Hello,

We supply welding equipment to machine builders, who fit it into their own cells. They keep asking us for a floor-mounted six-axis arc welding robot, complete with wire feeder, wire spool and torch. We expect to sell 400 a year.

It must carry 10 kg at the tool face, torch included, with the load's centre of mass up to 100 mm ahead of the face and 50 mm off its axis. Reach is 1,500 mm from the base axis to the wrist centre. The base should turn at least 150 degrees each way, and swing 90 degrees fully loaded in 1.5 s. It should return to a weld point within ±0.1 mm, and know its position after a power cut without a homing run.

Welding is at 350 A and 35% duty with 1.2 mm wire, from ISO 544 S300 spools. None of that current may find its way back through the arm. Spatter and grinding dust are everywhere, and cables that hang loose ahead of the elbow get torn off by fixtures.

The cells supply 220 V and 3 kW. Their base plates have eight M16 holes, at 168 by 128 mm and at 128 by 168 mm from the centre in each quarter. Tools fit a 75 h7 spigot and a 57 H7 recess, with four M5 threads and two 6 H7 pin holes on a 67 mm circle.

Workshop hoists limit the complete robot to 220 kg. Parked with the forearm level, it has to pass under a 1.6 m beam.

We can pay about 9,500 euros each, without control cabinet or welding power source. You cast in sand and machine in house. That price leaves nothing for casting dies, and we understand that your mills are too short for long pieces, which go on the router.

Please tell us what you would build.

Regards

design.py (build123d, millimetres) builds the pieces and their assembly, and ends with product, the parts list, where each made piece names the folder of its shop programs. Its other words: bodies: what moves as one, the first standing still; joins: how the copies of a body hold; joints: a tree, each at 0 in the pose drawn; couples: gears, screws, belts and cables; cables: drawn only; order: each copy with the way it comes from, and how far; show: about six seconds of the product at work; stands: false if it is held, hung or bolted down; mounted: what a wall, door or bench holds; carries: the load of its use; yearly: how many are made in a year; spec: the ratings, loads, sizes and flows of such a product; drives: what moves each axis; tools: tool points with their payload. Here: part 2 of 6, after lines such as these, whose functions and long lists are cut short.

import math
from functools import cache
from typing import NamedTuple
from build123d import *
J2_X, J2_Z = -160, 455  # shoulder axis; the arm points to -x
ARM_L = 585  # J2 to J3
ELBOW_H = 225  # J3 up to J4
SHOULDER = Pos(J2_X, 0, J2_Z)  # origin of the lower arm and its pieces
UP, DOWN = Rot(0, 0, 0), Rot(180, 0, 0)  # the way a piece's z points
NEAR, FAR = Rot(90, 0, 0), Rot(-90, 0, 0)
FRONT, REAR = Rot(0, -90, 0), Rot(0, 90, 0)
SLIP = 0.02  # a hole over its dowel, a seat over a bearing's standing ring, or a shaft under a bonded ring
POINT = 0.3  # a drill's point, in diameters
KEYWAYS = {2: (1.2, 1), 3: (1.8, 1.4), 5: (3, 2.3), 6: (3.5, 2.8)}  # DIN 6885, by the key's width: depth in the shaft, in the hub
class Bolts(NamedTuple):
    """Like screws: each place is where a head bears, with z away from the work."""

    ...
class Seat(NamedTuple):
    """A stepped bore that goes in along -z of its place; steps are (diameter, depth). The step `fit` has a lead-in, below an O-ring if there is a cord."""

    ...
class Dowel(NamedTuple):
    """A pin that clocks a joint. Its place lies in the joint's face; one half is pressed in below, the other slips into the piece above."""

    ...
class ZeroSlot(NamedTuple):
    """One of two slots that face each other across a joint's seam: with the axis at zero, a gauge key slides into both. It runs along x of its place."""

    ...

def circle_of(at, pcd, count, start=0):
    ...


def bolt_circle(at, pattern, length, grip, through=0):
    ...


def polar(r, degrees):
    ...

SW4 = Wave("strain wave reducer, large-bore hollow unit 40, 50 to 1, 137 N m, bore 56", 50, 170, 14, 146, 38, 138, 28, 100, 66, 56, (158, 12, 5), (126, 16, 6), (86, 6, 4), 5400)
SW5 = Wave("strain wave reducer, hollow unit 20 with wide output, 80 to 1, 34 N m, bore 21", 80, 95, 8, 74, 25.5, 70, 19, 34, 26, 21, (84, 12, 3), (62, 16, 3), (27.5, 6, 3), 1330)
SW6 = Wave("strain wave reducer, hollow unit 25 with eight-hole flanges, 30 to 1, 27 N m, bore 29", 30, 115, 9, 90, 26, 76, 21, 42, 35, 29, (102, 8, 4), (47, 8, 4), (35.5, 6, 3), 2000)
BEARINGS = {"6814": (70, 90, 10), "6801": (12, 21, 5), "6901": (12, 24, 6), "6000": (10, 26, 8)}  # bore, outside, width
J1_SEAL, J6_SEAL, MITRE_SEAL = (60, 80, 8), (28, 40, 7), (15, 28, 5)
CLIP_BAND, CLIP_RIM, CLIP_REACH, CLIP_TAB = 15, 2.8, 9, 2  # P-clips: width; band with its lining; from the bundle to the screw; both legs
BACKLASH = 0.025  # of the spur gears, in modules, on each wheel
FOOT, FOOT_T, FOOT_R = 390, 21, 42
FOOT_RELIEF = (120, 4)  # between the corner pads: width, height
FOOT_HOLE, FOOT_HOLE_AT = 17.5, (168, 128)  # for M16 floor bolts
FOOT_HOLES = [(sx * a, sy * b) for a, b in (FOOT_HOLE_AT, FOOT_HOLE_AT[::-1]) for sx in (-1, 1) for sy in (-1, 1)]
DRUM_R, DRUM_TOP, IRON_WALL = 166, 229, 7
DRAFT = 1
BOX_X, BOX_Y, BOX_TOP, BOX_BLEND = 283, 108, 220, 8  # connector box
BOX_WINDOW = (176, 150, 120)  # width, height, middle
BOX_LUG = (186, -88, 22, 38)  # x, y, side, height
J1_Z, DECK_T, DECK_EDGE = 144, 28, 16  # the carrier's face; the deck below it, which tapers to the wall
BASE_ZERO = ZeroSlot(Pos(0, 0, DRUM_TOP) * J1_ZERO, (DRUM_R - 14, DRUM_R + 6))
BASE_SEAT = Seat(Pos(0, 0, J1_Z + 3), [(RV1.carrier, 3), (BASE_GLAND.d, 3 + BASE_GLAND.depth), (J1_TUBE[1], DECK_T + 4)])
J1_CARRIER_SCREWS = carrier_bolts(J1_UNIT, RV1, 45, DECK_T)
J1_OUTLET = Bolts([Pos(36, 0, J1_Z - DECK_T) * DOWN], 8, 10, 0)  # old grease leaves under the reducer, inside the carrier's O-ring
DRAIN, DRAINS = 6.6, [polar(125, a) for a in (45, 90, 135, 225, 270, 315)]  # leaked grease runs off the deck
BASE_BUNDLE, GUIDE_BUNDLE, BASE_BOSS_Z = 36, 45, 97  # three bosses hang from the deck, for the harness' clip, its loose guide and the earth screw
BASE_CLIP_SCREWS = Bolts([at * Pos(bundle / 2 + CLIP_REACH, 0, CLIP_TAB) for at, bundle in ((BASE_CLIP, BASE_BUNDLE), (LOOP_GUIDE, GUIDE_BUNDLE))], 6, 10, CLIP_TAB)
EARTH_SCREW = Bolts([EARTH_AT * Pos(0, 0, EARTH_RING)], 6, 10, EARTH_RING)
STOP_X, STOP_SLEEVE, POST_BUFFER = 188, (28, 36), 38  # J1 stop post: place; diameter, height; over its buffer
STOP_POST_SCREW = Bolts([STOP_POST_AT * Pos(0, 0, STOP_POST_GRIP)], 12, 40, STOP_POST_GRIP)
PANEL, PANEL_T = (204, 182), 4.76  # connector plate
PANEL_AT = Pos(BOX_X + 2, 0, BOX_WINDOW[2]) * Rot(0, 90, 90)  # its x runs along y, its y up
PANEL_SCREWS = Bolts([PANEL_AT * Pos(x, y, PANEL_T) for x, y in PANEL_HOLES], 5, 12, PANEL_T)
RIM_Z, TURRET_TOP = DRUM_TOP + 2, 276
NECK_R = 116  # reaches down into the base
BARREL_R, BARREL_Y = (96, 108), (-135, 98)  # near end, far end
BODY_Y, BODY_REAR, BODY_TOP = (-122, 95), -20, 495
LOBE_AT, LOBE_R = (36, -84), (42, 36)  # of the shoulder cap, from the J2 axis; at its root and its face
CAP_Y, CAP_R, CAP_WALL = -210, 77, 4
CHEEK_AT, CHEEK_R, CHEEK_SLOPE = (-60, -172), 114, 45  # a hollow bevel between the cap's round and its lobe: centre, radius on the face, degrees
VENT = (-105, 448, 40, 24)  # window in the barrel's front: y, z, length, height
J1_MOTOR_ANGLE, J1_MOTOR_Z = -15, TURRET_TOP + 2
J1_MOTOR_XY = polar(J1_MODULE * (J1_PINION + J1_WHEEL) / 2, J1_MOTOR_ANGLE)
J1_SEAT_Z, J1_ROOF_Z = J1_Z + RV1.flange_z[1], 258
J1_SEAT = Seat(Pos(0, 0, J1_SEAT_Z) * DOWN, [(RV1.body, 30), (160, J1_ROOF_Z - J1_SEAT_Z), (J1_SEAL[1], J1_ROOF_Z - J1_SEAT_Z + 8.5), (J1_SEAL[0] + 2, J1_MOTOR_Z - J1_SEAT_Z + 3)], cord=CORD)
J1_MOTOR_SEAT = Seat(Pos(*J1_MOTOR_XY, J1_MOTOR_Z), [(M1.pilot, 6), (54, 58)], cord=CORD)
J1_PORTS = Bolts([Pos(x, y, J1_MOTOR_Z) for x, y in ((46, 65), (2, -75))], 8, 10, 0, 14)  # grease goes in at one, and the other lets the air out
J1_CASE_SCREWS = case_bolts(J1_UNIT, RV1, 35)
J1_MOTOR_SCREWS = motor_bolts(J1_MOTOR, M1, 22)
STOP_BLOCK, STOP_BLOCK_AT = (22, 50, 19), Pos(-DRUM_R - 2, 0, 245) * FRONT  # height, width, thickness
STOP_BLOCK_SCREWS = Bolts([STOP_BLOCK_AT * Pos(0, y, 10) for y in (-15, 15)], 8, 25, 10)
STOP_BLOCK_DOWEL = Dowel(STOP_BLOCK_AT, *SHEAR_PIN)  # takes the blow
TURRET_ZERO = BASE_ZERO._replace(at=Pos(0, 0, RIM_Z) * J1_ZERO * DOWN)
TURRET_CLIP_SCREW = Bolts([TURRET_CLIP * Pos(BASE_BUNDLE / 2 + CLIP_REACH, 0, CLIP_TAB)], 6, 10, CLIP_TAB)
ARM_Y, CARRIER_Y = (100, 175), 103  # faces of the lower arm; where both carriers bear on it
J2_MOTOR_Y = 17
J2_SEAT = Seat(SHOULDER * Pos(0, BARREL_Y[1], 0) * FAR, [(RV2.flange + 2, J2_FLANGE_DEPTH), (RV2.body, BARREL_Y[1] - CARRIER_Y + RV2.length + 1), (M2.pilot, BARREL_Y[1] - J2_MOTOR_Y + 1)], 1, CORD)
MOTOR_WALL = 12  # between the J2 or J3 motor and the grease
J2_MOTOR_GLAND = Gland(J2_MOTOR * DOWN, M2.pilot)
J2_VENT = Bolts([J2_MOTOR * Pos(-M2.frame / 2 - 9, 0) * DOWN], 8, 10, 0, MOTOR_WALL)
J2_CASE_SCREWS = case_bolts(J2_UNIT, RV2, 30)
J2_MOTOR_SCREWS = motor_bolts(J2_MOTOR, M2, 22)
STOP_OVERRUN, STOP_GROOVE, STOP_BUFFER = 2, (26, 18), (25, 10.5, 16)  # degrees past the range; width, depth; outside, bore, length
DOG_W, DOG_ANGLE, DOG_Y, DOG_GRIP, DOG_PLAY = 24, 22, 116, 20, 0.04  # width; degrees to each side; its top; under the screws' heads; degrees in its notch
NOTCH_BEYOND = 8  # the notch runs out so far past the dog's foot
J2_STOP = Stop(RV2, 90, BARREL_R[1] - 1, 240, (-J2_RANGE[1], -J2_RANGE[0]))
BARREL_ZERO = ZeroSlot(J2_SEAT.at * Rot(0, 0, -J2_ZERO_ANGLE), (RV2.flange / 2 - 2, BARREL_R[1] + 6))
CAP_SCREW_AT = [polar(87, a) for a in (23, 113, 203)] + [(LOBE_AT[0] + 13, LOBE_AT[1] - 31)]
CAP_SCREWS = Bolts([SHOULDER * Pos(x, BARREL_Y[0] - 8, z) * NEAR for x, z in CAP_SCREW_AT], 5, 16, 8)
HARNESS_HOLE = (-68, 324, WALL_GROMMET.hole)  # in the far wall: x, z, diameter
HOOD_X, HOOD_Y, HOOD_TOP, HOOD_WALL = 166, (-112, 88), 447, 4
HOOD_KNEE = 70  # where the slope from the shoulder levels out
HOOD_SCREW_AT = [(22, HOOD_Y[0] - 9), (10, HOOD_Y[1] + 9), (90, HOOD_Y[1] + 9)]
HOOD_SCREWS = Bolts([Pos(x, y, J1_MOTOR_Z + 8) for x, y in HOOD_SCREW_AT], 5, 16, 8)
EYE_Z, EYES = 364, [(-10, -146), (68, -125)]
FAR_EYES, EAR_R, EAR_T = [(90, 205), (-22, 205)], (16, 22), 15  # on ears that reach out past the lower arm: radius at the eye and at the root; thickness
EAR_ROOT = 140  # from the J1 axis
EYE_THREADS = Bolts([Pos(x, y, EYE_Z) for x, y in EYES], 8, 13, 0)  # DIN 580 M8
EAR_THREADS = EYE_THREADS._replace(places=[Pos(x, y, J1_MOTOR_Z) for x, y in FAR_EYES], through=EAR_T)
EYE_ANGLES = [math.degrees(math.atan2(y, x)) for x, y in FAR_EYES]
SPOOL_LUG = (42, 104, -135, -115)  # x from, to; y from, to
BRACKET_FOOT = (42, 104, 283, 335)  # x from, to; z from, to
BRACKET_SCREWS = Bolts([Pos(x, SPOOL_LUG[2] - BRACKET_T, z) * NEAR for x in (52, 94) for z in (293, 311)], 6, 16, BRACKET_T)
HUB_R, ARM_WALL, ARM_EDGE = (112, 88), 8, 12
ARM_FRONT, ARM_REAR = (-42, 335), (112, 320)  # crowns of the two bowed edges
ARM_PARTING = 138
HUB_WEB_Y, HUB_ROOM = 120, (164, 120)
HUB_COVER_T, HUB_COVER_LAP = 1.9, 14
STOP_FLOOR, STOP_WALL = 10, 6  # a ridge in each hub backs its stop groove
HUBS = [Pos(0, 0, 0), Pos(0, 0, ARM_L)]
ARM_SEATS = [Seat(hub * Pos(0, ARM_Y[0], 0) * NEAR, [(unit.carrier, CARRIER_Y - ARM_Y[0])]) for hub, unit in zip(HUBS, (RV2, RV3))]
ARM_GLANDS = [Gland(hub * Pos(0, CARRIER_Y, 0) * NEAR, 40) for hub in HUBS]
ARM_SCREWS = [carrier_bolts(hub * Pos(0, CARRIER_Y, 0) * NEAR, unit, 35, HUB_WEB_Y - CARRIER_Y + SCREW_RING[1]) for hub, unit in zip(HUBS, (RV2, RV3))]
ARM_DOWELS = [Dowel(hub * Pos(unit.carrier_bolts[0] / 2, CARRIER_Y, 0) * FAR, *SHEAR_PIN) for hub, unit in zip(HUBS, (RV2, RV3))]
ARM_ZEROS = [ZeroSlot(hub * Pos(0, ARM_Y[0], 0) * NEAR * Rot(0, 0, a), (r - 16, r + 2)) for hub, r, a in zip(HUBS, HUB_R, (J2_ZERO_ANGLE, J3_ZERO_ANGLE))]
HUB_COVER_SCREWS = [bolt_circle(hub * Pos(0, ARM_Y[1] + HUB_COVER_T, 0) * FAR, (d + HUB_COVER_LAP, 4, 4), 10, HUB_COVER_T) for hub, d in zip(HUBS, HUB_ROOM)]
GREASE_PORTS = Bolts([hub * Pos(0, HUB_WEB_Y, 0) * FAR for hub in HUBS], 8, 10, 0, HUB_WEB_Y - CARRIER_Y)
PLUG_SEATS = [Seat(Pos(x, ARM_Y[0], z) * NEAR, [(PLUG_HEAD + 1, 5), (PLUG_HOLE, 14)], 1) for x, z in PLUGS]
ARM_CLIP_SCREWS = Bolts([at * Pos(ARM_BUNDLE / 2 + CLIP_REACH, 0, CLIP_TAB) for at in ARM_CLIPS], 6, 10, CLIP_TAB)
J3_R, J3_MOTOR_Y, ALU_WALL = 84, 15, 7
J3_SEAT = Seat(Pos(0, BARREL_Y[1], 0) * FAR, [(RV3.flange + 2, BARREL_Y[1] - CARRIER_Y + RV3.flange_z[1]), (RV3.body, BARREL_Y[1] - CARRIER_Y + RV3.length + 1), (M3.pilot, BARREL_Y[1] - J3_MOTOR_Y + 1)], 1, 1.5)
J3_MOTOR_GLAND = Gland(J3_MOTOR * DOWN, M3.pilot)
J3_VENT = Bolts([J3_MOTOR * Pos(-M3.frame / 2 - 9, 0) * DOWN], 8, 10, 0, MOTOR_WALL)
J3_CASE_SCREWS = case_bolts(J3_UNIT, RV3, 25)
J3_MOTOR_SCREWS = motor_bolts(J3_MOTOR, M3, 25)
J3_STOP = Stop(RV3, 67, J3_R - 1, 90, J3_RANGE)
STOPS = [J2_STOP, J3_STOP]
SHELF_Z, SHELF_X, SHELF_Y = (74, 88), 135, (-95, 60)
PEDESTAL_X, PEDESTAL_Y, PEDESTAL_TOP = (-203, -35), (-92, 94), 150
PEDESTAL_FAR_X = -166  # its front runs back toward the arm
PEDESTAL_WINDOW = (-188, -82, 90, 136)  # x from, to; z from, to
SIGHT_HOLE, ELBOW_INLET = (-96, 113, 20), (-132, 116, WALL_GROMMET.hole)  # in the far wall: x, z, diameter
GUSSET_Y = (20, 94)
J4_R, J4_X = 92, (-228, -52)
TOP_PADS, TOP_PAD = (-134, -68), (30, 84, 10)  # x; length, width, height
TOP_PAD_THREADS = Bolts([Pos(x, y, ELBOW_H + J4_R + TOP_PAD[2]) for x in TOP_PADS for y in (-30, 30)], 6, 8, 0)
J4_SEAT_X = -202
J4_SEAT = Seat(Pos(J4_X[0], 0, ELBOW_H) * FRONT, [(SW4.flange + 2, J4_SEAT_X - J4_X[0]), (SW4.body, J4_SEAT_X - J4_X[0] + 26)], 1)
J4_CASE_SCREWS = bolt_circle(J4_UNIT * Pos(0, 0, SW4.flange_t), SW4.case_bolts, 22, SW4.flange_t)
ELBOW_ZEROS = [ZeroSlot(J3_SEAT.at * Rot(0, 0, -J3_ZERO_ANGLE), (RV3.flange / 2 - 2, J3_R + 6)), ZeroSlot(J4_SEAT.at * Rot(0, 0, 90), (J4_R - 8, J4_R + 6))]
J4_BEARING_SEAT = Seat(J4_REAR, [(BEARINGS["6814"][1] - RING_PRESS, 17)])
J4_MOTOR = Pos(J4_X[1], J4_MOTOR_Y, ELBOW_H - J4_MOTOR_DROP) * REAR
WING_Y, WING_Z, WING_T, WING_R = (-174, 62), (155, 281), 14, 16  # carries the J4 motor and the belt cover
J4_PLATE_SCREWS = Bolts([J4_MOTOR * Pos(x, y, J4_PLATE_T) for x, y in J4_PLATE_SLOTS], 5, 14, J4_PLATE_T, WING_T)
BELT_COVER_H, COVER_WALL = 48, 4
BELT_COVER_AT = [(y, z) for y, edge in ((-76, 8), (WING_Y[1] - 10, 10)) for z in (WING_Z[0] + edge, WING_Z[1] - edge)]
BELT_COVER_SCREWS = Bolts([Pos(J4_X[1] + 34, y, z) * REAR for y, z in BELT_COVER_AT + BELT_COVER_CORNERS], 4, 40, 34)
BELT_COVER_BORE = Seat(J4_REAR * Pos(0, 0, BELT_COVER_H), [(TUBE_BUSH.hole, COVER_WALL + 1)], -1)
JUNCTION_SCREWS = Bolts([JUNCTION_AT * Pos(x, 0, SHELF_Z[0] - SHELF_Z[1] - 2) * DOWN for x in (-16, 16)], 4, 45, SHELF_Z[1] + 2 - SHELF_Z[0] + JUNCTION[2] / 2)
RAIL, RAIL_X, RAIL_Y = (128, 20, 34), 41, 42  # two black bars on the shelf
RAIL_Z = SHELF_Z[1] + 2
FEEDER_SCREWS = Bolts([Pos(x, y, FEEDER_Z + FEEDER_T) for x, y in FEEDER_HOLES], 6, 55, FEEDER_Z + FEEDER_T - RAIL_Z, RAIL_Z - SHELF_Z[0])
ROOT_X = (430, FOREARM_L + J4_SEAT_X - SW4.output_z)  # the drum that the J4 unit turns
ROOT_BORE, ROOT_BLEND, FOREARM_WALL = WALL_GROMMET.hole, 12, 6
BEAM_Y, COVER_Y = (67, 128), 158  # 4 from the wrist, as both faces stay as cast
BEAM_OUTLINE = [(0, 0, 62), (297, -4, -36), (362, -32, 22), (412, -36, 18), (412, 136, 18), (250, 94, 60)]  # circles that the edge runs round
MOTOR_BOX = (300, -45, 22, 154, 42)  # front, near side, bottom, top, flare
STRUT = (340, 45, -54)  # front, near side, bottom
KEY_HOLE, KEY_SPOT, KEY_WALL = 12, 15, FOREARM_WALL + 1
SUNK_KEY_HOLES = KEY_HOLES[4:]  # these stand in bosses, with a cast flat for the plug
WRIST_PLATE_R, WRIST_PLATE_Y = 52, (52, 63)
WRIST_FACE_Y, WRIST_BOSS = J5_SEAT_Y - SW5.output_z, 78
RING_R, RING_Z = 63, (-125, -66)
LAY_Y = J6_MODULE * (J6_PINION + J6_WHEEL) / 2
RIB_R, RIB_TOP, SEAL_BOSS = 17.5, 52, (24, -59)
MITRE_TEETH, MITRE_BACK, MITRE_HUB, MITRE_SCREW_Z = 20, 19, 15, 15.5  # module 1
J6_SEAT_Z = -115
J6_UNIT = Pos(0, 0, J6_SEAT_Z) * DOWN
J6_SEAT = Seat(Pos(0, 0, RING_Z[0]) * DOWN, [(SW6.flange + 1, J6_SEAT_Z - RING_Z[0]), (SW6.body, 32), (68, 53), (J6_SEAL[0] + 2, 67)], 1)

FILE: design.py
LAY_LOCK = Bolts([Pos(RIB_R, LAY_Y, -44) * REAR], 4, 4, 0, RIB_R - 12)
WRIST_PORTS = Bolts([Pos(RIB_R, LAY_Y, 4) * REAR, Pos(0, -42, RING_Z[1])], 6, 6, 0, 6)  # grease goes in at the mitres, through the open lay bearings, and out beyond the J6 wheel
MITRE_SEAL_SEAT = Seat(Pos(0, WRIST_FACE_Y, 0) * FAR, [(MITRE_SEAL[1], MITRE_SEAL[2] + 0.5)])  # keeps the grease from the belts
MITRE_SEAT = Seat(Pos(0, WRIST_FACE_Y - MITRE_SEAL_SEAT.steps[0][1], 0) * FAR, [(d, WRIST_FACE_Y - MITRE_SEAL_SEAT.steps[0][1] - y) for d, y in ((BEARINGS["6901"][1] + SLIP, LAY_Y + MITRE_BACK), (22.5, LAY_Y))])
WRIST_SCREWS = Bolts([Pos(x, WRIST_PLATE_Y[0] + 3, z) * NEAR for side in (0, 180) for k in range(-2, 3) for x, z in [polar(SW5.output_bolts[0] / 2, side + 22.5 * k)]], 3, 25, WRIST_FACE_Y - WRIST_PLATE_Y[0] - 3)
WRIST_WASHER, WRIST_SINK = (7, 3.2, 0.5), 7.4  # ISO 7089 M3, hardened and captive on its screw; the counterbore
J6_CASE_SCREWS = bolt_circle(J6_UNIT * Pos(0, 0, SW6.flange_t), SW6.case_bolts, 18, SW6.flange_t)
WRIST_ZEROS = [ZeroSlot(Pos(0, WRIST_PLATE_Y[1], 0) * FAR * Rot(0, 0, -90), (WRIST_PLATE_R - 7, WRIST_PLATE_R + 6)), ZeroSlot(J6_SEAT.at * Rot(0, 0, -90), (RING_R - 7, RING_R + 6))]
J6_GEAR_Z = J6_SEAT_Z - SW6.input_z
J6_WHEEL_SCREWS = bolt_circle(Pos(0, 0, 4), SW6.input_bolts, 8, 4)
FLANGE_AT = J6_UNIT * Pos(0, 0, SW6.output_z)
FLANGE_D, FLANGE_L, FLANGE_SPIGOT, FLANGE_RECESS, FLANGE_PCD = 105, 24, 75, (57, 8), 67  # hollow-wrist tool face: 75 h7, 57 H7, 4 x M5 and 2 x 6 H7 on 67
FLANGE_SCREWS = bolt_circle(Pos(0, 0, FLANGE_L - FLANGE_RECESS[1]), SW6.output_bolts, 22, FLANGE_L - FLANGE_RECESS[1])
TOOL_CIRCLE, TOOL_SCREW_REACH, FLANGE_DOWEL_DEPTH = (FLANGE_PCD, 4, 5), 8, 6  # a tool's screws reach this far into threads 10 deep
TOOL_THREADS = bolt_circle(Pos(0, 0, FLANGE_L), TOOL_CIRCLE, TOOL_SCREW_REACH, 0)
FLANGE_DOWELS, DOWEL = circle_of(Pos(0, 0, FLANGE_L), FLANGE_PCD, 2, 90), (6, 12)
FLANGE_HUB, FLANGE_RIM = 84, (4, 19.5)  # round the recess that centres it on the J6 output; from, to
J6_DOWEL = Dowel(Pos(SW6.output_bolts[0] / 2, 0, 0), 4, 12)
FLANGE_ZERO = ZeroSlot(Pos(0, 0, FLANGE_RIM[1]) * Rot(0, 0, -90), (FLANGE_D / 2 - 2, FLANGE_D / 2 + 6), FLANGE_RIM[1] - FLANGE_RIM[0] + 0.5)
J6_TUBE = (28, 27, 24, -78, FLANGE_L - FLANGE_RECESS[1])
MOUNT_AT = FLANGE_AT * Pos(0, 0, FLANGE_L)  # the torch mount's pieces: z runs toward the nozzle
MOUNT_D, MOUNT_T, MOUNT_BORE = 94, 13, 30
MOUNT_SCREWS = bolt_circle(Pos(0, 0, MOUNT_T - 6), TOOL_CIRCLE, 14, MOUNT_T - 6)
MOUNT_DOWEL_AT, MOUNT_DOWEL_DEPTH = Pos(0, FLANGE_PCD / 2) * DOWN, 7  # the dowel is pressed into the plate and comes off with the tool
HOLDER_X, HOLDER_W, HOLDER_L = (32, 50), 28, 118
CLAMP_H, CLAMP_R, CLAMP_BACK, CLAMP_EAR, CLAMP_SLIT, TORCH_D = 34, 21, 27, (-33, 22), 1.6, 30
HOLDER_SCREWS = Bolts([Pos(40, y, 6) * DOWN for y in (-7, 7)], 5, 16, MOUNT_T - 6)
COLLAR_SCREWS = Bolts([Pos(HOLDER_X[1] - 6, y, HOLDER_L - 24) * REAR for y in (-7, 7)], 4, 25, HOLDER_X[1] - 6 - CLAMP_BACK)
CLAMP_SCREW = Bolts([Pos(CLAMP_EAR[0] + 7, CLAMP_EAR[1] / 2, HOLDER_L - CLAMP_H / 2) * FAR], 5, 20, (CLAMP_EAR[1] + CLAMP_SLIT) / 2, (CLAMP_EAR[1] - CLAMP_SLIT) / 2)
# Dowels fix the tool point: two under the holder and two behind the collar, of which one reaches on into the index groove of the torch's shank
HOLDER_DOWELS = [Dowel(Pos(CLAMP_BACK + 4.5, y, MOUNT_T), 4, 10) for y in (-9, 9)]
COLLAR_DOWELS = [Dowel(Pos(CLAMP_BACK, 0, HOLDER_L - z) * REAR, 4, 10) for z in (29, 8)]
INDEX_PIN = COLLAR_DOWELS[1]._replace(at=COLLAR_DOWELS[1].at * Pos(0, 0, -5), length=20)
NECK_D, NECK_START, NECK_BEND, NECK_R_BEND, NECK_ANGLE, NECK_END = 15, 244, 262, 70, 22, 44
NOZZLE_D, NOZZLE_L = 20, 90


# ---------------------------------------------------------------- sketches and plain bodies
def sheet_of(points):
    return Face(Wire.make_polygon([(*p, 0) for p in points]))


def turned(profile):
    """A body of revolution about z from (radius, z) corners."""
    return Solid.revolve(Face(Wire.make_polygon([(r, 0, z) for r, z in profile])), 360, Axis.Z)


def flowing(profile):
    """The same from (radius, z) or (radius, z, blend) corners."""
    return Solid.revolve(Plane.XZ * rounded(profile), 360, Axis.Z)


def rod(d, z0, z1):
    return Solid.make_cylinder(d / 2, z1 - z0, Plane.XY.offset(z0))


def sleeve(d, bore, z0, z1):
    return turned([(bore / 2, z0), (d / 2, z0), (d / 2, z1), (bore / 2, z1)])


def reamed_hole(d, depth):
    """A blind hole for a pin, with the drill's end below it."""
    r, drill = d / 2, round(d) - 0.2
    return turned([(0, -depth - 1 - POINT * drill), (drill / 2, -depth - 1), (drill / 2, -depth), (r, -depth), (r, 0.5), (0, 0.5)])


def block(x, y, z, r=0):
    """A box between the limits given, with all edges rounded by r."""
    box = Solid.make_box(x[1] - x[0], y[1] - y[0], z[1] - z[0], Plane((x[0], y[0], z[0])))
    return box.fillet(r, box.edges()) if r else box


def joined(arcs):
    """A face from (start, middle, end) arcs or single corners, with lines between them."""
    edges = []
    for this, then in zip(arcs, arcs[1:] + arcs[:1]):
        if len(this) == 3:
            edges.append(Edge.make_three_point_arc(*this))
        if (Vector(this[-1]) - Vector(then[0])).length > 1e-6:
            edges.append(Edge.make_line(this[-1], then[0]))
    return Face(Wire(edges))


def rounded(corners):
    """A polygon, anticlockwise, of (x, y) or (x, y, radius) corners."""
    points, arcs = [Vector(c[0], c[1]) for c in corners], []
    for k, corner in enumerate(corners):
        p, r = points[k], corner[2] if len(corner) > 2 else 0
        a, b = (points[k - 1] - p).normalized(), (points[(k + 1) % len(points)] - p).normalized()
        half = math.acos(a.dot(b)) / 2
        arcs.append((p + a * (r / math.tan(half)), p + (a + b).normalized() * (r / math.sin(half) - r), p + b * (r / math.tan(half))) if r else (p,))
    return joined(arcs)


def panel(x, y, r=0):
    return rounded([(x[0], y[0], r), (x[1], y[0], r), (x[1], y[1], r), (x[0], y[1], r)])


def wrapped(circles, inset=0):
    """The outline that runs anticlockwise round (x, y, radius) circles; a negative radius is a hollow."""
    circles = [(x, y, r - inset) for x, y, r in circles]
    normals = [math.atan2(b[1] - a[1], b[0] - a[0]) - math.acos((a[2] - b[2]) / math.dist(a[:2], b[:2])) for a, b in zip(circles, circles[1:] + circles[:1])]
    arcs = []
    for k, (x, y, r) in enumerate(circles):
        sweep = (normals[k] - normals[k - 1]) % math.tau - (math.tau if r < 0 else 0)
        arcs.append(tuple(Vector(x + r * math.cos(t), y + r * math.sin(t)) for t in (normals[k - 1] + f * sweep for f in (0, 0.5, 1))))
    return joined(arcs)


def sector(r0, r1, half):
    """Part of a ring, so many degrees to each side of x."""
    return joined([tuple(Vector(polar(r, way * a)) for a in (-half, 0, half)) for r, way in ((r1, 1), (r0, -1))])


def bent_section(line, t, r):
    """Section of a bent sheet: `line` is its outside, the metal lies to the left, and r is the inner radius."""
    ways = [(Vector(b) - Vector(a)).normalized() for a, b in zip(line, line[1:])]
    lefts = [Vector(-w.Y, w.X) for w in ways]
    shifts = [lefts[0], *((a + b) / (1 + a.dot(b)) for a, b in zip(lefts, lefts[1:])), lefts[-1]]
    bends = [0 < k < len(line) - 1 for k in range(len(line))]
    inner = [(p[0] + s.X * t, p[1] + s.Y * t, r * bend) for p, s, bend in zip(line, shifts, bends)]
    return rounded([(*p, (r + t) * bend) for p, bend in zip(line, bends)] + inner[::-1])


def side(y):
    """The plane of a side view at y: x and z as in the product."""
    return Plane.XZ.offset(-y)


def across(x):
    """The plane of an end view at x: y and z as in the product."""
    return Plane.YZ.offset(x)


def along_y(face, y0, y1):
    return Solid.extrude(side(y0) * face, (0, y1 - y0, 0))


def along_x(face, x0, x1):
    return Solid.extrude(across(x0) * face, (x1 - x0, 0, 0))


def along_z(face, z0, z1):
    return Solid.extrude(Pos(0, 0, z0) * face, (0, 0, z1 - z0))


def ruled(*faces):
    return Solid.make_loft([face.outer_wire() for face in faces], ruled=True)


def softened(solid, axis, end, r):
    """The solid with the edges of its end face rounded."""
    return solid.fillet(r, solid.faces().sort_by(axis)[end].edges())


def blended(part, r, *spots):
    """The part with a blend along the edge nearest to each spot."""
    return part.fillet(r, [part.edges().sort_by(lambda edge: edge.distance_to(spot))[0] for spot in spots])


def lean(height):
    return height * math.tan(math.radians(DRAFT))


def boss(d, z0, z1):
    """A cast boss that widens upward."""
    return turned([(0, z0), (d / 2, z0), (d / 2 + 1.5 * lean(z1 - z0), z1), (0, z1)])


def gear_outline(module, teeth):
    """Involute teeth of 20 degrees with backlash; one tooth lies on x."""
    pitch = module * teeth / 2
    base, root, tip = pitch * math.cos(math.radians(20)), pitch - 1.25 * module, pitch + module
    unwound = lambda r: math.degrees(math.tan(a := math.acos(min(base / r, 1))) - a)
    half = lambda r: 90 / teeth - math.degrees(BACKLASH * module / 2 / pitch) + unwound(pitch) - unwound(r)
    low, toe, arcs = max(base, root + 0.35 * module), math.degrees(0.25 * module / root), []
    for k in range(teeth):
        for way in (-1, 1):
            flank = tuple(Vector(polar(r, 360 * k / teeth + way * half(r))) for r in (low, pitch, tip))
            foot = (Vector(polar(root, 360 * k / teeth + way * (half(low) + toe))),)
            arcs += [foot, flank] if way < 0 else [flank[::-1], foot]
    return joined(arcs)


def keyway(shaft, key):
    """Width, and reach from the axis, of a DIN 6885 keyway in a hub."""
    return key, shaft / 2 + KEYWAYS[key][1]


# ---------------------------------------------------------------- base
@cache
def base_skin():
    with BuildPart() as skin:
        toe = DRUM_R + lean(DRUM_TOP - FOOT_T)
        add(turned([(0, FOOT_T), (toe, FOOT_T), (DRUM_R, DRUM_TOP), (0, DRUM_TOP)]))
        box = lambda inset: panel((0, BOX_X - inset / 8), (-BOX_Y - 3 + inset, BOX_Y + 3 - inset), 8)
        add(softened(ruled(Pos(0, 0, FOOT_T) * box(0), Pos(0, 0, BOX_TOP) * box(lean(BOX_TOP - FOOT_T))), Axis.Z, -1, 5))
        add(blended(skin.part, BOX_BLEND, *[(*polar(DRUM_R, a), BOX_TOP / 2) for a in (-40, 40)]), mode=Mode.REPLACE)
        foot = lambda inset: panel(*[(-FOOT / 2 + inset, FOOT / 2 - inset)] * 2, FOOT_R - inset)
        add(ruled(foot(0.6), Pos(0, 0, FOOT_T) * foot(0)))
        add(flowing([(0, FOOT_T - 1), (toe + 6, FOOT_T - 1), (toe + 6, FOOT_T), (toe - 0.2, FOOT_T, 6), (toe - 1, FOOT_T + 10), (0, FOOT_T + 10)]))
        add(PANEL_AT * along_z(panel((-PANEL[0] / 2, PANEL[0] / 2), (-PANEL[1] / 2, PANEL[1] / 2), 6), -6, 0))  # pad for the connector plate
        x, y, s, h = BOX_LUG
        with BuildSketch(Plane((x, y, BOX_TOP - 2))):
            RectangleRounded(s, s, 4)
        extrude(amount=h + 2, taper=2)
        add(Pos(STOP_X, 0, 0) * turned([(0, BOX_TOP - 2), (16, BOX_TOP - 2), (15, BOX_TOP + 2), (0, BOX_TOP + 2)]))
    return skin.part


@cache
def base_rooms():
    """Below the deck with the connector box, and above it."""
    inner, deck = DRUM_R - IRON_WALL, (J1_Z - 2 - DECK_EDGE, J1_Z - 2)
    with BuildPart() as below:
        add(turned([(0, -25), (inner + 3, -25), (inner + 2, deck[0] - 50), (inner - 2, deck[0] - 6), (inner - 8, deck[0]), (84, J1_Z - DECK_T + 2), (78, J1_Z - DECK_T), (0, J1_Z - DECK_T)]))
        add(block((100, BOX_X - 18), (-BOX_Y + IRON_WALL, BOX_Y - IRON_WALL), (FOOT_T + IRON_WALL + 2, deck[0] - 8), 5))
        upper = block((100, BOX_X - 18), (-BOX_Y + IRON_WALL, BOX_Y - IRON_WALL), (deck[0] - 30, BOX_TOP - IRON_WALL), 5)
        add(upper - rod(2 * DRUM_R + 4, 0, DRUM_TOP) - Pos(STOP_X - 4, 0, 0) * rod(36, BOX_TOP - 26, DRUM_TOP))
        w, h, _ = BOX_WINDOW
        add(PANEL_AT * along_z(panel((-w / 2, w / 2), (-h / 2, h / 2), 8), -30, 25))
        add([Pos(at.position.X, at.position.Y) * boss(16, BASE_BOSS_Z, J1_Z) for at in BASE_CLIP_SCREWS.places + EARTH_SCREW.places], mode=Mode.SUBTRACT)
    above = turned([(0, J1_Z + 3), (82, J1_Z + 3), (88, deck[1]), (inner - 4, deck[1]), (inner + 1, deck[1] + 5), (inner, DRUM_TOP + 25), (0, DRUM_TOP + 25)])
    return [below.part, above]


def base_reliefs():
    w, h = FOOT_RELIEF
    return [Rot(0, 0, a) * along_x(sheet_of([(-w / 2 - h, -h), (w / 2 + h, -h), (w / 2 - h, h), (-w / 2 + h, h)]), -FOOT, FOOT) for a in (0, 90)]


def make_base():
    with BuildPart() as base:
        add(base_skin())
        for room in base_rooms() + base_reliefs():
            add(room, mode=Mode.SUBTRACT)
        add([BASE_SEAT.cutter(), BASE_ZERO.cutter()], mode=Mode.SUBTRACT)
        with Locations(*[(x, y, FOOT_T) for x, y in FOOT_HOLES]):
            Hole(FOOT_HOLE / 2, FOOT_T)
        with Locations(*[(x, y, J1_Z) for x, y in DRAINS]):
            Hole(DRAIN / 2, DECK_T)
        with Locations(*J1_OUTLET.places):
            Hole(J1_OUTLET.core / 2, DECK_T)
        add(J1_CARRIER_SCREWS.clearances() + [hole for bolts in (PANEL_SCREWS, STOP_POST_SCREW, BASE_CLIP_SCREWS, EARTH_SCREW, J1_OUTLET) for hole in bolts.threads()], mode=Mode.SUBTRACT)
    return base.part


# ---------------------------------------------------------------- turret
def drop(r, lobe_r, inset=0):
    """The shoulder cap's outline, about the J2 axis."""
    return wrapped([(0, 0, r), (*LOBE_AT, lobe_r)], inset)


def hood_plan(inset=0, front=BODY_REAR + 1):
    return rounded([(front, HOOD_Y[0] + inset), (HOOD_X - inset, HOOD_Y[0] + inset, 26 - inset), (HOOD_X - inset, HOOD_Y[1] - inset, 62 - inset), (front, HOOD_Y[1] - inset)])


def shoulder_body(inset, rear):
    """The sloping neck that carries the barrel."""
    outline = rounded([(-148 + inset, TURRET_TOP - 8), (rear, TURRET_TOP - 8), (rear, BODY_TOP - inset - 0.6 * (rear - BODY_REAR)), (-112, 550 - inset), (-200, 450), (-215 + inset, 375)])
    body = along_y(outline, BODY_Y[0] + inset, BODY_Y[1] - inset)
    edges = [e for e in body.edges() if abs(e.tangent_at(0).Y) < 0.1 and e.center().X < rear - 1 and e.center().Z > 500]
    return body.fillet(18 - inset, edges) & flowing([(0, 260), (146 - inset, 260), (152 - inset, 300, 80), (172 - inset, 345, 40), (250 - inset, 405), (300, 600), (0, 600)])


@cache
def turret_skin():
    with BuildPart() as skin:
        rim = turned([(0, J1_SEAT_Z), (NECK_R, J1_SEAT_Z), (NECK_R, RIM_Z), (DRUM_R, RIM_Z), (DRUM_R - 1, TURRET_TOP), (0, TURRET_TOP)])
        add(softened(rim, Axis.Z, -1, 5))
        add(Pos(*J1_MOTOR_XY) * rod(70, J1_SEAT_Z + 26, RIM_Z + 1))  # round the pinion
        add(along_z(hood_plan(-2, BODY_REAR - 4), TURRET_TOP - 14, J1_MOTOR_Z))  # deck of the motor and the hood
        add([Pos(x, y) * rod(18, TURRET_TOP - 4, J1_MOTOR_Z) for x, y in HOOD_SCREW_AT])
        add(shoulder_body(0, BODY_REAR))
        barrel = turned([(0, BARREL_Y[0] + 3), (BARREL_R[0] + 1, BARREL_Y[0] + 3), (BARREL_R[1], 60), (BARREL_R[1], BARREL_Y[1]), (0, BARREL_Y[1])])
        add(SHOULDER * FAR * barrel)
        add(SHOULDER * along_y(drop(BARREL_R[0], LOBE_R[0]), BARREL_Y[0], BODY_Y[0] + 19))
        x, y = EYES[0]
        add(Pos(x, y) * turned([(0, TURRET_TOP - 6), (13, TURRET_TOP - 6), (11, EYE_Z), (0, EYE_Z)]))
        add(along_z(panel(SPOOL_LUG[:2], SPOOL_LUG[2:], 4), TURRET_TOP - 13, BRACKET_FOOT[3]))
        add(Pos(*EYES[1]) * rod(19, BRACKET_FOOT[3] - 2, EYE_Z))
        add([along_z(wrapped([(*eye, EAR_R[0]), (*polar(EAR_ROOT, a), EAR_R[1])]), J1_MOTOR_Z - EAR_T, J1_MOTOR_Z) for eye, a in zip(FAR_EYES, EYE_ANGLES)])
        add(STOP_BLOCK_AT * along_z(panel((-12, 14), (-27, 27), 3), -8, 0))
        add(blended(skin.part, 6, (-148, -20, TURRET_TOP), *[(-60, y, TURRET_TOP) for y in BODY_Y]), mode=Mode.REPLACE)
        add(blended(skin.part, 4, (-62, BODY_Y[0], J2_Z), (-77, BODY_Y[0], 390), (-NECK_R, 0, RIM_Z)), mode=Mode.REPLACE)
        add(blended(skin.part, 3, (x - 13, y, TURRET_TOP)), mode=Mode.REPLACE)
    return skin.part


def grease_room(at, r, z0, z1, screws):
    """A cored round room behind a reducer, with bosses for the motor's screws."""
    ring = rod(2 * r, z0, z1)
    return at * ring.fillet(5, ring.edges().filter_by(GeomType.CIRCLE)) - [place * rod(18, -screws.grip - screws.drill_depth - 4.5, 0) for place in screws.places]


@cache
def turret_rooms():
    """The hollow of shoulder and barrel, the ring under the rim, and the grease rooms."""
    with BuildPart() as inside:
        add(shoulder_body(IRON_WALL + 1, BODY_REAR - 9) & block((-300, 0), (-200, 200), (TURRET_TOP + 3, 600)))
        add(SHOULDER * FAR * rod(2 * BARREL_R[1] - 4, J2_MOTOR_Y, 120), mode=Mode.SUBTRACT)
        add(SHOULDER * FAR * turned([(0, BARREL_Y[0] - 25), (BARREL_R[0] - IRON_WALL, BARREL_Y[0] - 25), (BARREL_R[0] - IRON_WALL, BARREL_Y[0]), (97, J2_MOTOR_Y - 9), (92, J2_MOTOR_Y - 4), (88, J2_MOTOR_Y - 4), (85, J2_MOTOR_Y), (0, J2_MOTOR_Y)]))
        add(SHOULDER * along_y(drop(BARREL_R[0] - 12, LOBE_R[0] - IRON_WALL), BARREL_Y[0] - 25, BODY_Y[0] + 11))
        add([SHOULDER * Pos(x, 0, z) * FAR * rod(15, BARREL_Y[0] - 30, BARREL_Y[0] + 18) for x, z in CAP_SCREW_AT], mode=Mode.SUBTRACT)
        add(along_x(panel((HOOD_Y[0] + 14, HOOD_Y[1] - 14), (TURRET_TOP + 5, 440), 30), BODY_REAR - 14, BODY_REAR + 20))
        y, z, length, h = VENT
        add(along_x(panel((y - length / 2, y + length / 2), (z - h / 2, z + h / 2), 3), J2_X - 125, J2_X - 70))
        x, z, d = HARNESS_HOLE
        add(Pos(x, 0, z) * FAR * rod(d, BODY_Y[1] - 20, BODY_Y[1] + 20))
        add(TURRET_CLIP_SCREW.places[0] * along_z(panel((-8, 8), (-10, 30), 4), -CLIP_TAB - 18, -CLIP_TAB), mode=Mode.SUBTRACT)
    with BuildPart() as ring:
        inner = DRUM_R - IRON_WALL - 1
        add(turned([(NECK_R + 1, RIM_Z - 10), (inner, RIM_Z - 10), (inner, TURRET_TOP - 16), (inner - 4, TURRET_TOP - 12), (NECK_R + 5, TURRET_TOP - 12), (NECK_R + 1, TURRET_TOP - 16)]))
        add([Pos(*J1_MOTOR_XY) * rod(72, 200, 300), STOP_BLOCK_AT * block((-30, 40), (-24, 24), (-26, 0))], mode=Mode.SUBTRACT)
        add([place * rod(20, -36, 0) for place in J1_MOTOR_SCREWS.places] + [place * rod(16, -26, 0) for place in HOOD_SCREWS.places], mode=Mode.SUBTRACT)
    j1 = grease_room(UP, NECK_R - 9, J1_SEAT_Z + 27, J1_ROOF_Z + 6, J1_MOTOR_SCREWS) - rod(J1_SEAL[1] + 18, J1_ROOF_Z, J1_MOTOR_Z)
    return [inside.part, ring.part, j1, grease_room(SHOULDER * FAR, BARREL_R[1] - 11, J2_MOTOR_Y + MOTOR_WALL, J2_MOTOR_Y + 30, J2_MOTOR_SCREWS)]


def dog_notch(stop):
    return stop.at * along_z(sector(stop.unit.flange / 2, stop.rim + NOTCH_BEYOND, DOG_ANGLE + DOG_PLAY), 0, stop.foot + 0.5)

def make_turret():
    with BuildPart() as turret:
        add(turret_skin())
        for room in turret_rooms():
            add(room, mode=Mode.SUBTRACT)
        for seat in (J1_SEAT, J1_MOTOR_SEAT, J2_SEAT, J1_SEAT.gland, J1_MOTOR_SEAT.gland, J2_SEAT.gland, J2_MOTOR_GLAND, TURRET_ZERO, BARREL_ZERO):
            add(seat.cutter(), mode=Mode.SUBTRACT)
        add(SHOULDER * dog_notch(J2_STOP), mode=Mode.SUBTRACT)
        screws = (J1_CASE_SCREWS, J1_MOTOR_SCREWS, J2_CASE_SCREWS, J2_MOTOR_SCREWS, CAP_SCREWS, HOOD_SCREWS, EYE_THREADS, EAR_THREADS, BRACKET_SCREWS, STOP_BLOCK_SCREWS, J1_PORTS, J2_VENT, TURRET_CLIP_SCREW)
        add([hole for bolts in screws for hole in bolts.threads()] + [STOP_BLOCK_DOWEL.tight_hole()], mode=Mode.SUBTRACT)
    return turret.part


def hood_body(inset):
    front, floor = BODY_REAR + 1 - 20 * bool(inset), J1_MOTOR_Z - 20 * bool(inset)
    section = lambda top: rounded([(HOOD_Y[0] + inset - 1, floor), (HOOD_Y[1] - inset + 1, floor), (HOOD_Y[1] - inset - 3, top - inset, 60 - inset), (HOOD_Y[0] + inset + 3, top - inset, 14 - inset)])
    rise = (BODY_TOP - 6 - HOOD_TOP) * (HOOD_KNEE - front) / (HOOD_KNEE - BODY_REAR)
    body = ruled(across(front) * section(HOOD_TOP + rise), across(HOOD_KNEE) * section(HOOD_TOP), across(HOOD_X + 5) * section(HOOD_TOP - 1))
    return body & ruled(Pos(0, 0, floor - 1) * hood_plan(inset - 0.5, front - 1), Pos(0, 0, BODY_TOP + 20) * hood_plan(inset + 2.5, front - 1))


def hood_skin():
    with BuildPart() as skin:
        add(hood_body(0))
        for x, y in HOOD_SCREW_AT:
            inward = y - math.copysign(10, y)
            add(ruled(*[Pos(0, 0, J1_MOTOR_Z + z) * wrapped([(x, y, 8), (x, inward, 9)], z / 16) for z in (0, 8)]))
    return skin.part


def make_turret_hood():
    with BuildPart() as hood:
        add(hood_skin())
        add(hood_body(HOOD_WALL), mode=Mode.SUBTRACT)
        add(HOOD_SCREWS.clearances(), mode=Mode.SUBTRACT)
    return hood.part


def scallop(x, z, r, y0, y1):
    """A drafted notch from a screw of the cap out through its side."""
    out = Vector(x, z) + (Vector(x, z) - Vector(LOBE_AT if z < LOBE_AT[1] else (0, 0))).normalized() * 25
    return ruled(*[side(y) * wrapped([(x, z, r), (out.X, out.Y, r + 4)], -lean(y0 - y)) for y in (y0, y1)])


def cheek(grown):
    slope, depth = math.radians(CHEEK_SLOPE), (BARREL_Y[0] - CAP_Y) / 2
    r = lambda y: CHEEK_R + grown / math.cos(slope) - y * math.tan(slope)
    return Pos(CHEEK_AT[0], CAP_Y, CHEEK_AT[1]) * FAR * turned([(0, -1), (r(-1), -1), (r(depth), depth), (0, depth)])


def cap_skin():
    """About the J2 axis, like the rest of the shoulder cap."""
    with BuildPart() as skin:
        add(softened(ruled(side(BARREL_Y[0]) * drop(BARREL_R[0], LOBE_R[0]), side(CAP_Y) * drop(CAP_R, LOBE_R[1])), Axis.Y, 0, 6))
        add([scallop(x, z, 5.5, BARREL_Y[0] - CAP_SCREWS.grip, CAP_Y - 1) for x, z in CAP_SCREW_AT] + [cheek(0)], mode=Mode.SUBTRACT)
    return skin.part


def cap_room():
    with BuildPart() as room:
        add(softened(ruled(side(BARREL_Y[0] + 0.5) * drop(BARREL_R[0], LOBE_R[0], CAP_WALL + 0.3), side(CAP_Y + CAP_WALL) * drop(CAP_R + 1, LOBE_R[1], CAP_WALL + 0.3)), Axis.Y, 0, 3))
        add([scallop(x, z, 5.5 + CAP_WALL, BARREL_Y[0] + 2, CAP_Y - 1) for x, z in CAP_SCREW_AT] + [cheek(CAP_WALL)], mode=Mode.SUBTRACT)
    return room.part


def make_shoulder_cap():
    screws = CAP_SCREWS.moved(SHOULDER.inverse())
    with BuildPart() as cap:
        add(cap_skin())
        add(cap_room(), mode=Mode.SUBTRACT)
        add(screws.clearances(), mode=Mode.SUBTRACT)
    return cap.part


# ---------------------------------------------------------------- lower arm
def arm_outline(inset):
    """Two hubs, joined by a hollow arc in front and a full one behind, each tangent to both."""
    arcs = []
    for (x, z), way in ((ARM_REAR, -1), (ARM_FRONT, 1)):
        low, high = 300, 20000
        for _ in range(50):  # the arc's radius that brings its crown to x
            radius = (low + high) / 2
            a, b = radius + way * HUB_R[0], radius + way * HUB_R[1]
            cz = (a * a - b * b + ARM_L**2) / (2 * ARM_L)
            cx = -math.sqrt(max(a * a - cz * cz, 0))
            low, high = (radius, high) if cx + math.sqrt(max(radius**2 - (z - cz) ** 2, 0)) > x else (low, radius)
        centre = Vector(cx, cz)
        ends = [centre + (Vector(0, h) - centre).normalized() * (radius + way * inset) for h in (0, ARM_L)]
        arcs.append((ends[0], centre + (Vector(x, z) - centre).normalized() * (radius + way * inset), ends[1]))
    rear, front = arcs
    return joined([rear, (rear[2], Vector(0, ARM_L + HUB_R[1] - inset), front[2]), front[::-1], (front[0], Vector(0, inset - HUB_R[0]), rear[0])])


@cache
def arm_skin():
    near, far = ARM_Y[0] + 3, ARM_Y[1] - 2
    with BuildPart() as skin:
        body = ruled(side(near) * arm_outline(1), side(ARM_PARTING) * arm_outline(0), side(far) * arm_outline(1))
        add(softened(softened(body, Axis.Y, -1, ARM_EDGE), Axis.Y, 0, 5))
        for hub, r, room in zip(HUBS, HUB_R, HUB_ROOM):
            add(hub * FAR * turned([(0, ARM_Y[0]), (r - 3.5, ARM_Y[0]), (r - 2.5, near + 6), (room / 2 + HUB_COVER_LAP + 1, far - 8), (room / 2 + HUB_COVER_LAP, ARM_Y[1]), (0, ARM_Y[1])]))
    return skin.part


@cache
def arm_room():
    """One core from hub to hub."""
    near, far = ARM_Y[0] + 3 + ARM_WALL, ARM_Y[1] - 2 - ARM_WALL
    with BuildPart() as room:
        add(softened(softened(along_y(arm_outline(ARM_WALL + 1), near, far), Axis.Y, -1, 6), Axis.Y, 0, 4))
        for hub, r, d, screws in zip(HUBS, HUB_R, HUB_ROOM, HUB_COVER_SCREWS):
            add(hub * FAR * rod(2 * r - 8, ARM_Y[0], HUB_WEB_Y), mode=Mode.SUBTRACT)
            add([place * rod(13, -20, 0) for place in screws.places], mode=Mode.SUBTRACT)
            add(hub * FAR * turned([(0, far - 12), (d / 2, far - 12), (d / 2, ARM_Y[1] + 3), (d / 2 - 1, ARM_Y[1] + 25), (0, ARM_Y[1] + 25)]))
        for hub, stop in zip(HUBS, STOPS):
            add(hub * along_y(stop_groove_outline(stop, STOP_WALL), ARM_Y[0], ARM_Y[0] + STOP_GROOVE[1] + STOP_FLOOR), mode=Mode.SUBTRACT)
        add([place * rod(15, -20, -CLIP_TAB) for place in ARM_CLIP_SCREWS.places], mode=Mode.SUBTRACT)
    return room.part


def stop_groove_outline(stop, grown=0):
    r, ends, w, middle = stop.r, stop.ends, STOP_GROOVE[0] / 2 + grown, sum(stop.ends) / 2
    at = lambda radius, angle, past=0: Vector(polar(radius, angle)) + Vector(polar(past, angle + 90))
    return joined([
        (at(r + w, ends[0]), at(r + w, middle), at(r + w, ends[1])),
        (at(r + w, ends[1]), at(r, ends[1], w), at(r - w, ends[1])),
        (at(r - w, ends[1]), at(r - w, middle), at(r - w, ends[0])),
        (at(r - w, ends[0]), at(r, ends[0], -w), at(r + w, ends[0])),
    ])


def stop_groove(hub, stop):
    return hub * along_y(stop_groove_outline(stop), ARM_Y[0] - 1, ARM_Y[0] + STOP_GROOVE[1])


def make_lower_arm():
    with BuildPart() as arm:
        add(arm_skin())
        add(arm_room(), mode=Mode.SUBTRACT)
        add([seat.cutter() for seat in ARM_SEATS + ARM_GLANDS + PLUG_SEATS + ARM_ZEROS] + [stop_groove(hub, stop) for hub, stop in zip(HUBS, STOPS)], mode=Mode.SUBTRACT)
        add([dowel.slot(HUB_WEB_Y - CARRIER_Y) for dowel in ARM_DOWELS], mode=Mode.SUBTRACT)
        add([hole for bolts in ARM_SCREWS for hole in bolts.clearances()] + [hole for bolts in (*HUB_COVER_SCREWS, GREASE_PORTS, ARM_CLIP_SCREWS) for hole in bolts.threads()], mode=Mode.SUBTRACT)
    return arm.part


# ---------------------------------------------------------------- elbow
def wing_outline(inset=0):
    return panel((WING_Y[0] + inset, WING_Y[1] - inset), (WING_Z[0] + inset, WING_Z[1] - inset), WING_R - inset)


def gusset(inset):
    return wrapped([(0, 0, J3_R - 6), (-60, 122, 12), (PEDESTAL_X[0] + 11, 122, 12)], inset)


def pedestal(inset, z0, z1):
    (x0, x1), (y0, y1) = PEDESTAL_X, PEDESTAL_Y
    box = along_z(sheet_of([(x0 + inset, y0 + inset), (x1 - inset, y0 + inset), (x1 - inset, y1 - inset - 0.5), (PEDESTAL_FAR_X + inset, y1 - inset - 0.5)]), z0, z1)
    return box.fillet(4 if inset else 6, box.edges())


@cache
def elbow_skin():
    with BuildPart() as skin:
        add(FAR * softened(rod(2 * J3_R, J3_MOTOR_Y, BARREL_Y[1]), Axis.Z, 0, 2))
        add(along_y(gusset(0), *GUSSET_Y) - block((PEDESTAL_X[1] - 7, 100), (0, 100), (SHELF_Z[1] - 5, 200)))
        add(pedestal(0, SHELF_Z[0] + 2, PEDESTAL_TOP))
        add(along_x(sheet_of([(PEDESTAL_Y[0] + 8, PEDESTAL_TOP - 3), (PEDESTAL_Y[1] - 8, PEDESTAL_TOP - 3), (J4_R - 12, ELBOW_H - 30), (12 - J4_R, ELBOW_H - 30)]), PEDESTAL_FAR_X + 1, J4_X[1] - 4))
        shelf = along_z(rounded([(PEDESTAL_X[0] + 2, SHELF_Y[0], 8), (SHELF_X, SHELF_Y[0], 12), (SHELF_X, SHELF_Y[1], 12), (PEDESTAL_FAR_X, SHELF_Y[1], 8)]), *SHELF_Z)
        add(shelf.fillet(3, shelf.edges().filter_by(Plane.XY)))
        add([along_z(panel((RAIL_X - RAIL[0] / 2 - 1, RAIL_X + RAIL[0] / 2 + 1), (y - 11, y + 11), 3), SHELF_Z[1] - 2, RAIL_Z) for y in (-RAIL_Y, RAIL_Y)])
        add(Pos(0, 0, ELBOW_H) * REAR * softened(rod(2 * J4_R, J4_X[0], J4_X[1] - 2), Axis.Z, -1, 6))
        add(along_x(wing_outline(), J4_X[1] - WING_T, J4_X[1]))
        length, width, height = TOP_PAD
        add([along_z(panel((x - length / 2, x + length / 2 - 2), (-width / 2, width / 2), 4), ELBOW_H + 60, ELBOW_H + J4_R + height) for x in TOP_PADS])
        add(blended(skin.part, 4, *[(x, -width / 2, ELBOW_H + J4_R - height) for x in TOP_PADS]), mode=Mode.REPLACE)
    return skin.part


@cache
def elbow_rooms():
    """The drum's hollow, the cable room in the pedestal, the gusset's pocket and the motor's window."""
    drum = Pos(0, 0, ELBOW_H) * REAR * turned([(0, J4_SEAT_X + 22), (SW4.body / 2 - 3, J4_SEAT_X + 22), (SW4.body / 2 - 3, J4_SEAT_X + 24), (J4_R - ALU_WALL, J4_SEAT_X + 32), (J4_R - ALU_WALL, J4_X[1] - 22), (J4_R - ALU_WALL - 6, J4_X[1] - 16), (0, J4_X[1] - 16)])
    with BuildPart() as cables:
        add(pedestal(ALU_WALL, SHELF_Z[1] + 2, PEDESTAL_TOP - 8))
        add(block((PEDESTAL_FAR_X + 10, J4_X[1] - 18), (-76, 76), (PEDESTAL_TOP - 20, ELBOW_H - 35), 4))
        add(Pos(0, 0, ELBOW_H) * REAR * rod(2 * J4_R - 2, -260, J4_X[1]), mode=Mode.SUBTRACT)
        x0, x1, z0, z1 = PEDESTAL_WINDOW
        add(along_y(panel((x0, x1), (z0 + 1, z1), 5), PEDESTAL_Y[0] - 25, PEDESTAL_Y[0] + 14))
        add([Pos(x, 0, z) * FAR * rod(d, PEDESTAL_Y[1] - 14, PEDESTAL_Y[1] + 25) for x, z, d in (SIGHT_HOLE, ELBOW_INLET)])
        add(along_x(panel((-30, 30), (RAIL_Z + 1, 128), 8), PEDESTAL_X[1] - 14, PEDESTAL_X[1] + 6))  # toward the feeder
        add(along_z(panel((-162, -124), (-82, -56), 10), SHELF_Z[0] - 12, SHELF_Z[1] + 8))  # toward the J3 motor
    with BuildPart() as pocket:
        add(along_y(gusset(9), GUSSET_Y[0] - 10, GUSSET_Y[1] - 9))
        add([FAR * rod(2 * J3_R + 1, 0, 100), block((-250, 100), (0, 100), (SHELF_Z[0] - 1, 200))], mode=Mode.SUBTRACT)
    window = J4_MOTOR * along_z(panel((-32, 32), (-33, 36), 4), -WING_T - 6, 10)
    return [drum, cables.part, pocket.part, window, grease_room(FAR, J3_R - 8, J3_MOTOR_Y + MOTOR_WALL, J3_MOTOR_Y + 36, J3_MOTOR_SCREWS)]


def make_elbow_housing():
    with BuildPart() as elbow:
        add(elbow_skin())
        for room in elbow_rooms():
            add(room, mode=Mode.SUBTRACT)
        for seat in (J3_SEAT, J4_SEAT, J4_BEARING_SEAT, J3_SEAT.gland, J3_MOTOR_GLAND, *ELBOW_ZEROS):
            add(seat.cutter(), mode=Mode.SUBTRACT)
        screws = (J3_CASE_SCREWS, J3_MOTOR_SCREWS, J4_CASE_SCREWS, J4_PLATE_SCREWS, BELT_COVER_SCREWS, FEEDER_SCREWS, TOP_PAD_THREADS, J3_VENT)
        add([hole for bolts in screws for hole in bolts.threads()] + JUNCTION_SCREWS.clearances() + [dog_notch(J3_STOP)], mode=Mode.SUBTRACT)
    return elbow.part


def belt_cover_skin():
    return softened(ruled(across(J4_X[1]) * wing_outline(), across(J4_X[1] + BELT_COVER_H) * wing_outline(1.5)), Axis.X, -1, 6)


def belt_cover_room():
    with BuildPart() as room:
        add(softened(ruled(across(J4_X[1] - 0.5) * wing_outline(COVER_WALL), across(J4_X[1] + BELT_COVER_H - COVER_WALL) * wing_outline(COVER_WALL + 1.5)), Axis.X, -1, 3))
        add([place * boss(15 if k < len(BELT_COVER_AT) else 12, -40, 20) for k, place in enumerate(BELT_COVER_SCREWS.places)], mode=Mode.SUBTRACT)
    return room.part


def make_belt_cover():
    with BuildPart() as cover:
        add(belt_cover_skin())
        add(belt_cover_room(), mode=Mode.SUBTRACT)
        add(BELT_COVER_SCREWS.counterbores(20) + [BELT_COVER_BORE.cutter()], mode=Mode.SUBTRACT)
        add(BELT_COVER_SCREWS.clearances(), mode=Mode.SUBTRACT)
    return cover.part


# ---------------------------------------------------------------- forearm
def motor_box(inset, back):
    """The box across the forearm's root; its front flares into the beam."""
    front, near, bottom, top, flare = MOTOR_BOX
    plan = rounded([(front + inset, near + inset, 20 - inset), (ROOT_X[0] - 1 - inset, near + inset, 20 - inset), (ROOT_X[0] - 1 - inset, back), (front - flare - 8, back), (front - flare - 8, BEAM_Y[0] + 0.5 + inset), (front + inset, BEAM_Y[0] + 0.5 + inset, flare + inset)])
    box = along_z(plan, bottom + inset, top - 0.5 - inset)
    edges = [e for e in box.edges().filter_by(Plane.XY) if e.center().Y < BEAM_Y[0] + inset and e.center().X > front - flare]
    return box.fillet(13 - inset, edges)


def root_blend():
    """Between the drum and the back of the motor box; it runs out at both ends."""
    wall, r = ROOT_X[0] - 1.2, J4_R - 0.2
    section = Plane.XZ * rounded([(r - 12, wall - 5), (r + ROOT_BLEND + 1, wall - 5), (r + ROOT_BLEND + 1, wall), (r, wall, ROOT_BLEND), (r, wall + ROOT_BLEND + 1), (r - 12, wall + ROOT_BLEND + 1)])
    start, end = 66, 194  # degrees from straight down, over the far side
    tails = [ruled(Rot(0, 0, a) * section, Rot(0, 0, a + way) * Pos(-ROOT_BLEND - 2, 0, -4) * section) for a, way in ((start, -12), (end, 14))]
    return [REAR * solid for solid in (Solid.revolve(Rot(0, 0, start) * section, end - start, Axis.Z), *tails)]


@cache
def forearm_skin():
    with BuildPart() as skin:
        add(softened(along_y(wrapped(BEAM_OUTLINE), *BEAM_Y), Axis.Y, 0, 7))
        add(motor_box(0, BEAM_Y[0] + 16))
        front, near, bottom = STRUT
        add(block((front + 1, ROOT_X[0] + 12), (near, BEAM_Y[0] + 18), (bottom + 1, MOTOR_BOX[2] + 20), 12))
        add(REAR * softened(rod(2 * J4_R, *ROOT_X), Axis.Z, 0, 5))
        add(REAR * rod(2 * J4_R - 12, ROOT_X[0] - 16, ROOT_X[0] + 2) & block((0, ROOT_X[1]), (MOTOR_BOX[1] + 5, BEAM_Y[0] + 15), (MOTOR_BOX[2] + 3, J4_R)))  # joins the box to the drum
        add(root_blend())
        add([at * rod(KEY_SPOT, 0, 15) for at in SUNK_KEY_HOLES], mode=Mode.SUBTRACT)
    return skin.part
